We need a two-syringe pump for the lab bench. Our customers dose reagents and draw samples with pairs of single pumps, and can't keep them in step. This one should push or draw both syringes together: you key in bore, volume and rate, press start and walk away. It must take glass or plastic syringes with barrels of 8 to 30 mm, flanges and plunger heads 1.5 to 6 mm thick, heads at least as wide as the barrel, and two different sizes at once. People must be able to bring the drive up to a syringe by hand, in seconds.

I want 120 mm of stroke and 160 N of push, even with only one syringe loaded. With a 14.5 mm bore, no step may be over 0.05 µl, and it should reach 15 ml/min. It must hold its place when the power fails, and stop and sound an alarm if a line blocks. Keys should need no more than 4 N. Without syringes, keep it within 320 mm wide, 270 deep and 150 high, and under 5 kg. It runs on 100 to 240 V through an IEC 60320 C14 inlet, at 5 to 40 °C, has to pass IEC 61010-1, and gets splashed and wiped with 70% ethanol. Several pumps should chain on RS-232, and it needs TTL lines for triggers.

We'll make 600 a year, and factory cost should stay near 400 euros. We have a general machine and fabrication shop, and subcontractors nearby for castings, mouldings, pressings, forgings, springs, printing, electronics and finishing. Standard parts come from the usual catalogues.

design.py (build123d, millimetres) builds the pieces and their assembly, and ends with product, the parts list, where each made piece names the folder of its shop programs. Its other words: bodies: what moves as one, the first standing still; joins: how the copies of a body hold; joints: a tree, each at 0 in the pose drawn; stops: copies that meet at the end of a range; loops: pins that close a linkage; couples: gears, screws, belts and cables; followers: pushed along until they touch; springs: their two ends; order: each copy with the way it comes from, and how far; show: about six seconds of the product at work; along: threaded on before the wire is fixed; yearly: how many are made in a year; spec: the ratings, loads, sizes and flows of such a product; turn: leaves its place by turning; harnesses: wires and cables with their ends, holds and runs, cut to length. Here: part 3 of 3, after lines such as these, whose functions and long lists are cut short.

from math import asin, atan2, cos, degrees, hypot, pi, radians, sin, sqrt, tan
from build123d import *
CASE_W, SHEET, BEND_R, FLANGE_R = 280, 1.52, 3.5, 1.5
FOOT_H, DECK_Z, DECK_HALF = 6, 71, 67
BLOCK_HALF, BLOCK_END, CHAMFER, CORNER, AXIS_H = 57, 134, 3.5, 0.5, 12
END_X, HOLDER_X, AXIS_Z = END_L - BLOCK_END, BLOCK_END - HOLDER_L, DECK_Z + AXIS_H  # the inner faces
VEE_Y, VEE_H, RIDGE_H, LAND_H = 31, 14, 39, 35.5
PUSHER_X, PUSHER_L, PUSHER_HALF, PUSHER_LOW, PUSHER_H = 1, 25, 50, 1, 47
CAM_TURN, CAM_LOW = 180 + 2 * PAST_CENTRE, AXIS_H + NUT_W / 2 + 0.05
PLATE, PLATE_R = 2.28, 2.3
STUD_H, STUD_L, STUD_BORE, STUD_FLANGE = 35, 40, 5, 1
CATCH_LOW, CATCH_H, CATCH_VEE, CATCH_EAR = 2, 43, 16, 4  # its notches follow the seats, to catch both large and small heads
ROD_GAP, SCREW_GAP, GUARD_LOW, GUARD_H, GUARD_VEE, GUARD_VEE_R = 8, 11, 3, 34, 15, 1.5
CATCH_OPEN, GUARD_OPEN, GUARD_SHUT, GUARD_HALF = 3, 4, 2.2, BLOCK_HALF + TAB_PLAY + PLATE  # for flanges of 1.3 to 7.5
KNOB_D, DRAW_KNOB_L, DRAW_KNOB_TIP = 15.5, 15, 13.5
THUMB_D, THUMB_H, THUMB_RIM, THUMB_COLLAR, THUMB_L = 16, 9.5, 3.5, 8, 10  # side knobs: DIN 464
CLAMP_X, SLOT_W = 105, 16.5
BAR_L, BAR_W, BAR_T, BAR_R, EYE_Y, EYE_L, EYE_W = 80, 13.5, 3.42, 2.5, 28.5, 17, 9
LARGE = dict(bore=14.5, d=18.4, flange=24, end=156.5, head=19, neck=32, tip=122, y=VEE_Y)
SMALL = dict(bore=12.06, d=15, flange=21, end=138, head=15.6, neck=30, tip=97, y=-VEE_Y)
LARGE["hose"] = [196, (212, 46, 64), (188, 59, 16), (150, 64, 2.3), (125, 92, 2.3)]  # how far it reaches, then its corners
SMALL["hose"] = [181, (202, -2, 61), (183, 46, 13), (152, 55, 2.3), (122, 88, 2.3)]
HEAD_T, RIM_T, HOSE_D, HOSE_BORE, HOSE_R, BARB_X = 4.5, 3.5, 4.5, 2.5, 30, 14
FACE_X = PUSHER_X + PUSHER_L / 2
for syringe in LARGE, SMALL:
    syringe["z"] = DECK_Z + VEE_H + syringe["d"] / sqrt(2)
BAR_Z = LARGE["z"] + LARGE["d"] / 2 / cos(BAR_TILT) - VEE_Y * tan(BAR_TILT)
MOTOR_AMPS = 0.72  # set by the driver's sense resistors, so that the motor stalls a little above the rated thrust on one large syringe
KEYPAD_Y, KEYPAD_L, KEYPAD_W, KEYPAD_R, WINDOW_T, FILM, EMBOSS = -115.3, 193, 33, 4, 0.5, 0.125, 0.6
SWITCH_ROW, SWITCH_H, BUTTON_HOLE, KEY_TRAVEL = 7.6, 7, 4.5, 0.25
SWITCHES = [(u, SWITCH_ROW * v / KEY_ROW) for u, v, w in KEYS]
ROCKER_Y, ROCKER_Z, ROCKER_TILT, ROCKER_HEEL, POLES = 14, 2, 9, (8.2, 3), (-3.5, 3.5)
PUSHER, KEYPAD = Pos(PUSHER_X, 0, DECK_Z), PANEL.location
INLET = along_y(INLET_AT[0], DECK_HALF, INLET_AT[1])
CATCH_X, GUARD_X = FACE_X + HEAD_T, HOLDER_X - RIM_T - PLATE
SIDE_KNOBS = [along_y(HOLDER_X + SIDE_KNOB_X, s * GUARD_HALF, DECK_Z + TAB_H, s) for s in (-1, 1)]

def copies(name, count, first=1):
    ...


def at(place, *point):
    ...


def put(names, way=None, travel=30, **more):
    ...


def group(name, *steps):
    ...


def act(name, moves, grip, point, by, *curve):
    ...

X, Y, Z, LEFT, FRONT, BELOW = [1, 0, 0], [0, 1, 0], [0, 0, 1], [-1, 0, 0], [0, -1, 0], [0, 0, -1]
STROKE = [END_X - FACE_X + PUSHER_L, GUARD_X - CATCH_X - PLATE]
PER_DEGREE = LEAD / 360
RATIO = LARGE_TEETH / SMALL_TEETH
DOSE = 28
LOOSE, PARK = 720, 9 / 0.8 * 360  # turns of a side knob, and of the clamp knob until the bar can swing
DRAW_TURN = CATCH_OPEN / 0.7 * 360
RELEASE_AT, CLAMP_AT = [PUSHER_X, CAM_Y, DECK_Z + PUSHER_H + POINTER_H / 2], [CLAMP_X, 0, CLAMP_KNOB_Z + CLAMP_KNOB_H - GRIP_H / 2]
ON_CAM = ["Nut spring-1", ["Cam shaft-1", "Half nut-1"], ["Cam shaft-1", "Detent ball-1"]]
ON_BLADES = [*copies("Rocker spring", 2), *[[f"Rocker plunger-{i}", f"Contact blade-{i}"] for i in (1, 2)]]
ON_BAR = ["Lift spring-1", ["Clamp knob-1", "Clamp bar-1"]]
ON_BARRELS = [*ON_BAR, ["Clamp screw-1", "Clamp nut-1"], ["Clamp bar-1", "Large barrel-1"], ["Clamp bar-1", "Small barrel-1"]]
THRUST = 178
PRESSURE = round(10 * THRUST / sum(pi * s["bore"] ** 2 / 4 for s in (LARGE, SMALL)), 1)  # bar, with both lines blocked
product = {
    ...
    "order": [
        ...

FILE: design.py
        *[step for i, size, hose in ((1, "Large", "Rear"), (2, "Small", "Front")) for step in (
            group(f"{size} syringe", put(f"{size} barrel-1"), put(f"{size} plunger-1", LEFT, 70), put(f"Luer tip-{i}", X), put(f"Luer adapter-{i}", X)),
            put(f"@{size} syringe", Z, 50), put(f"{hose} hose-1", X, 40))],
        put("Lift spring-1", Z, 40), put("Clamp bar-1", Z),
        group("clamp knob", put("Clamp knob-1"), put("Clamp screw-1", Z, 90)), put("@clamp knob", Z, 80),
    ],
    "spec": {
        "size": [CASE_W, 230, 134], "grams": 4300, "volts": 230, "watts": 12,
        "work": [{"drive": "motor", "by": "motor", "out": "pusher", "travel": STROKE[1] - STROKE[0], "newtons": THRUST, "rated": round(420 * MOTOR_AMPS / 1.7)}],
        "loads": [{"on": "Pusher-1", "newtons": THRUST, "way": LEFT, "at": [FACE_X, 0, LARGE["z"]]},
                  {"on": "Holder-1", "newtons": THRUST, "way": X, "at": [HOLDER_X, 0, LARGE["z"]]},
                  *[{"on": on, "newtons": THRUST / 2, "way": way, "at": [x, y, DECK_Z + vee]}  # withdrawing
                    for on, way, x, vee in (("Plunger bracket-1", X, CATCH_X, CATCH_VEE), ("Barrel bracket-1", LEFT, HOLDER_X - RIM_T, GUARD_VEE)) for y in (-VEE_Y, VEE_Y)]],
        "mates": [["Luer tip-1", "luer male"], ["Luer adapter-1", "luer female"]],
        "wetted": ["Large barrel-1", "Large plunger-1", "Small barrel-1", "Small plunger-1", *copies("Luer tip", 2), *copies("Luer adapter", 2), "Rear hose-1", "Front hose-1"],
        "meets": ["water", "ethanol"], "range_c": [5, 40],
        "flows": [{"of": "water", "bar": PRESSURE, "bore": 1.4, "in": [s["end"] - 8, s["y"], s["z"]], "out": [(a + 19 * b) / 20 for a, b in zip(*s["hose"][-2:])]} for s in (LARGE, SMALL)],
        "acts": [
            act("switch on", "rocker", "Rocker-1", at(INLET, 7, ROCKER_Y, 5.8), ON_BLADES,
                [0, 0], [0.5, 3.1], [6.5, 2.7], [10, -0.1], [11.5, -1.1], [2 * ROCKER_TILT, -1.5]),
            act("open the half nut", "release", "Release knob-1", RELEASE_AT, ON_CAM,
                [0, 0], [3, 30], [16, 5], [35, 5], [40, 45], [100, 120], [160, 75], [186, 35], [196, -10], [CAM_TURN, 0]),
            act("loosen the plunger bracket", "draw knob", "Draw knob-1", [FACE_X - PUSHER_L - DRAW_KNOB_L / 2, 0, DECK_Z + STUD_H], [["Draw knob-1", "Pusher-1"]],
                [0, 150], [20, 3], [DRAW_TURN, 3]),
            act("loosen a side knob", "front knob", "Side knob-1", at(SIDE_KNOBS[0], 0, 0, THUMB_H - THUMB_RIM / 2), [["Side knob-1", "Barrel bracket-1"]],
                [0, 350], [20, 20], [70, 3], [LOOSE, 3]),
            act("slide the barrel bracket", "barrel bracket", "Barrel bracket-1", [GUARD_X + PLATE / 2, 0, DECK_Z + GUARD_H - 3], [["Barrel bracket-1", name] for name in copies("Side knob", 2)],
                [0, 0], [0.2, 0.15], [GUARD_OPEN, 0.12]),  # its own weight on the loosened screws
            act("raise the clamp", "clamp knob", "Clamp knob-1", CLAMP_AT, ON_BARRELS, [0, 150], [30, 5], [PARK, 4]),
            act("swing the clamp bar", "clamp bar.turn", "Clamp bar-1", [CLAMP_X, 4 - BAR_L / 2, BAR_Z], ON_BAR, [0, 0], [2, 7], [90, 6]),
            act("lift", "large syringe", "Large barrel-1", [BLOCK_END + 12, VEE_Y, LARGE["z"]], ["its weight"], [0, 0], [0.5, 0.6], [40, 0.6]),
            act("slide the pusher", "pusher", "Pusher-1", [PUSHER_X, 0, DECK_Z + STUD_H + 8], [["Slide bush-1", "Guide rod-1"], ["Slide bush-2", "Guide rod-2"], "grease"],
                [0, 0], [-1, 1.5], [-3, 1], [-60, 1]),  # with the nut open and the syringes out
            act("tighten the clamp", "clamp knob", "Clamp knob-1", CLAMP_AT, ON_BARRELS, [PARK, 5], [30, 6], [0, 200]),
            act("close the half nut", "release", "Release knob-1", RELEASE_AT, ON_CAM,
                [CAM_TURN, 0], [197, 55], [186, 25], [160, -20], [100, -50], [40, -15], [35, 5], [14, 4], [6, -12], [0, 0]),
            act("key press", "key 1", "Key button-1", at(KEYPAD, *SWITCHES[0], WINDOW_T + FILM + EMBOSS), ["the dome of the bought switch", "the overlay's film"],
                [0, 0.6], [0.15, 2.6], [0.2, 2], [KEY_TRAVEL, 3.2]),
        ],
    },
    "show": [
        {"light": True, "seconds": 0.3}, {"move": {"key 1": KEY_TRAVEL}, "seconds": 0.2}, {"move": {"key 1": 0}, "seconds": 0.2},
        {"move": {"motor": RATIO * DOSE / PER_DEGREE, "large plunger": DOSE, "small plunger": DOSE}, "seconds": 2.5, "steady": True},
        {"move": {"motor": 0, "large plunger": 0, "small plunger": 0}, "seconds": 1.8, "steady": True},
        {"move": {"release": CAM_TURN}, "seconds": 0.7}, {"move": {"release": 0}, "seconds": 0.5},
    ],
}
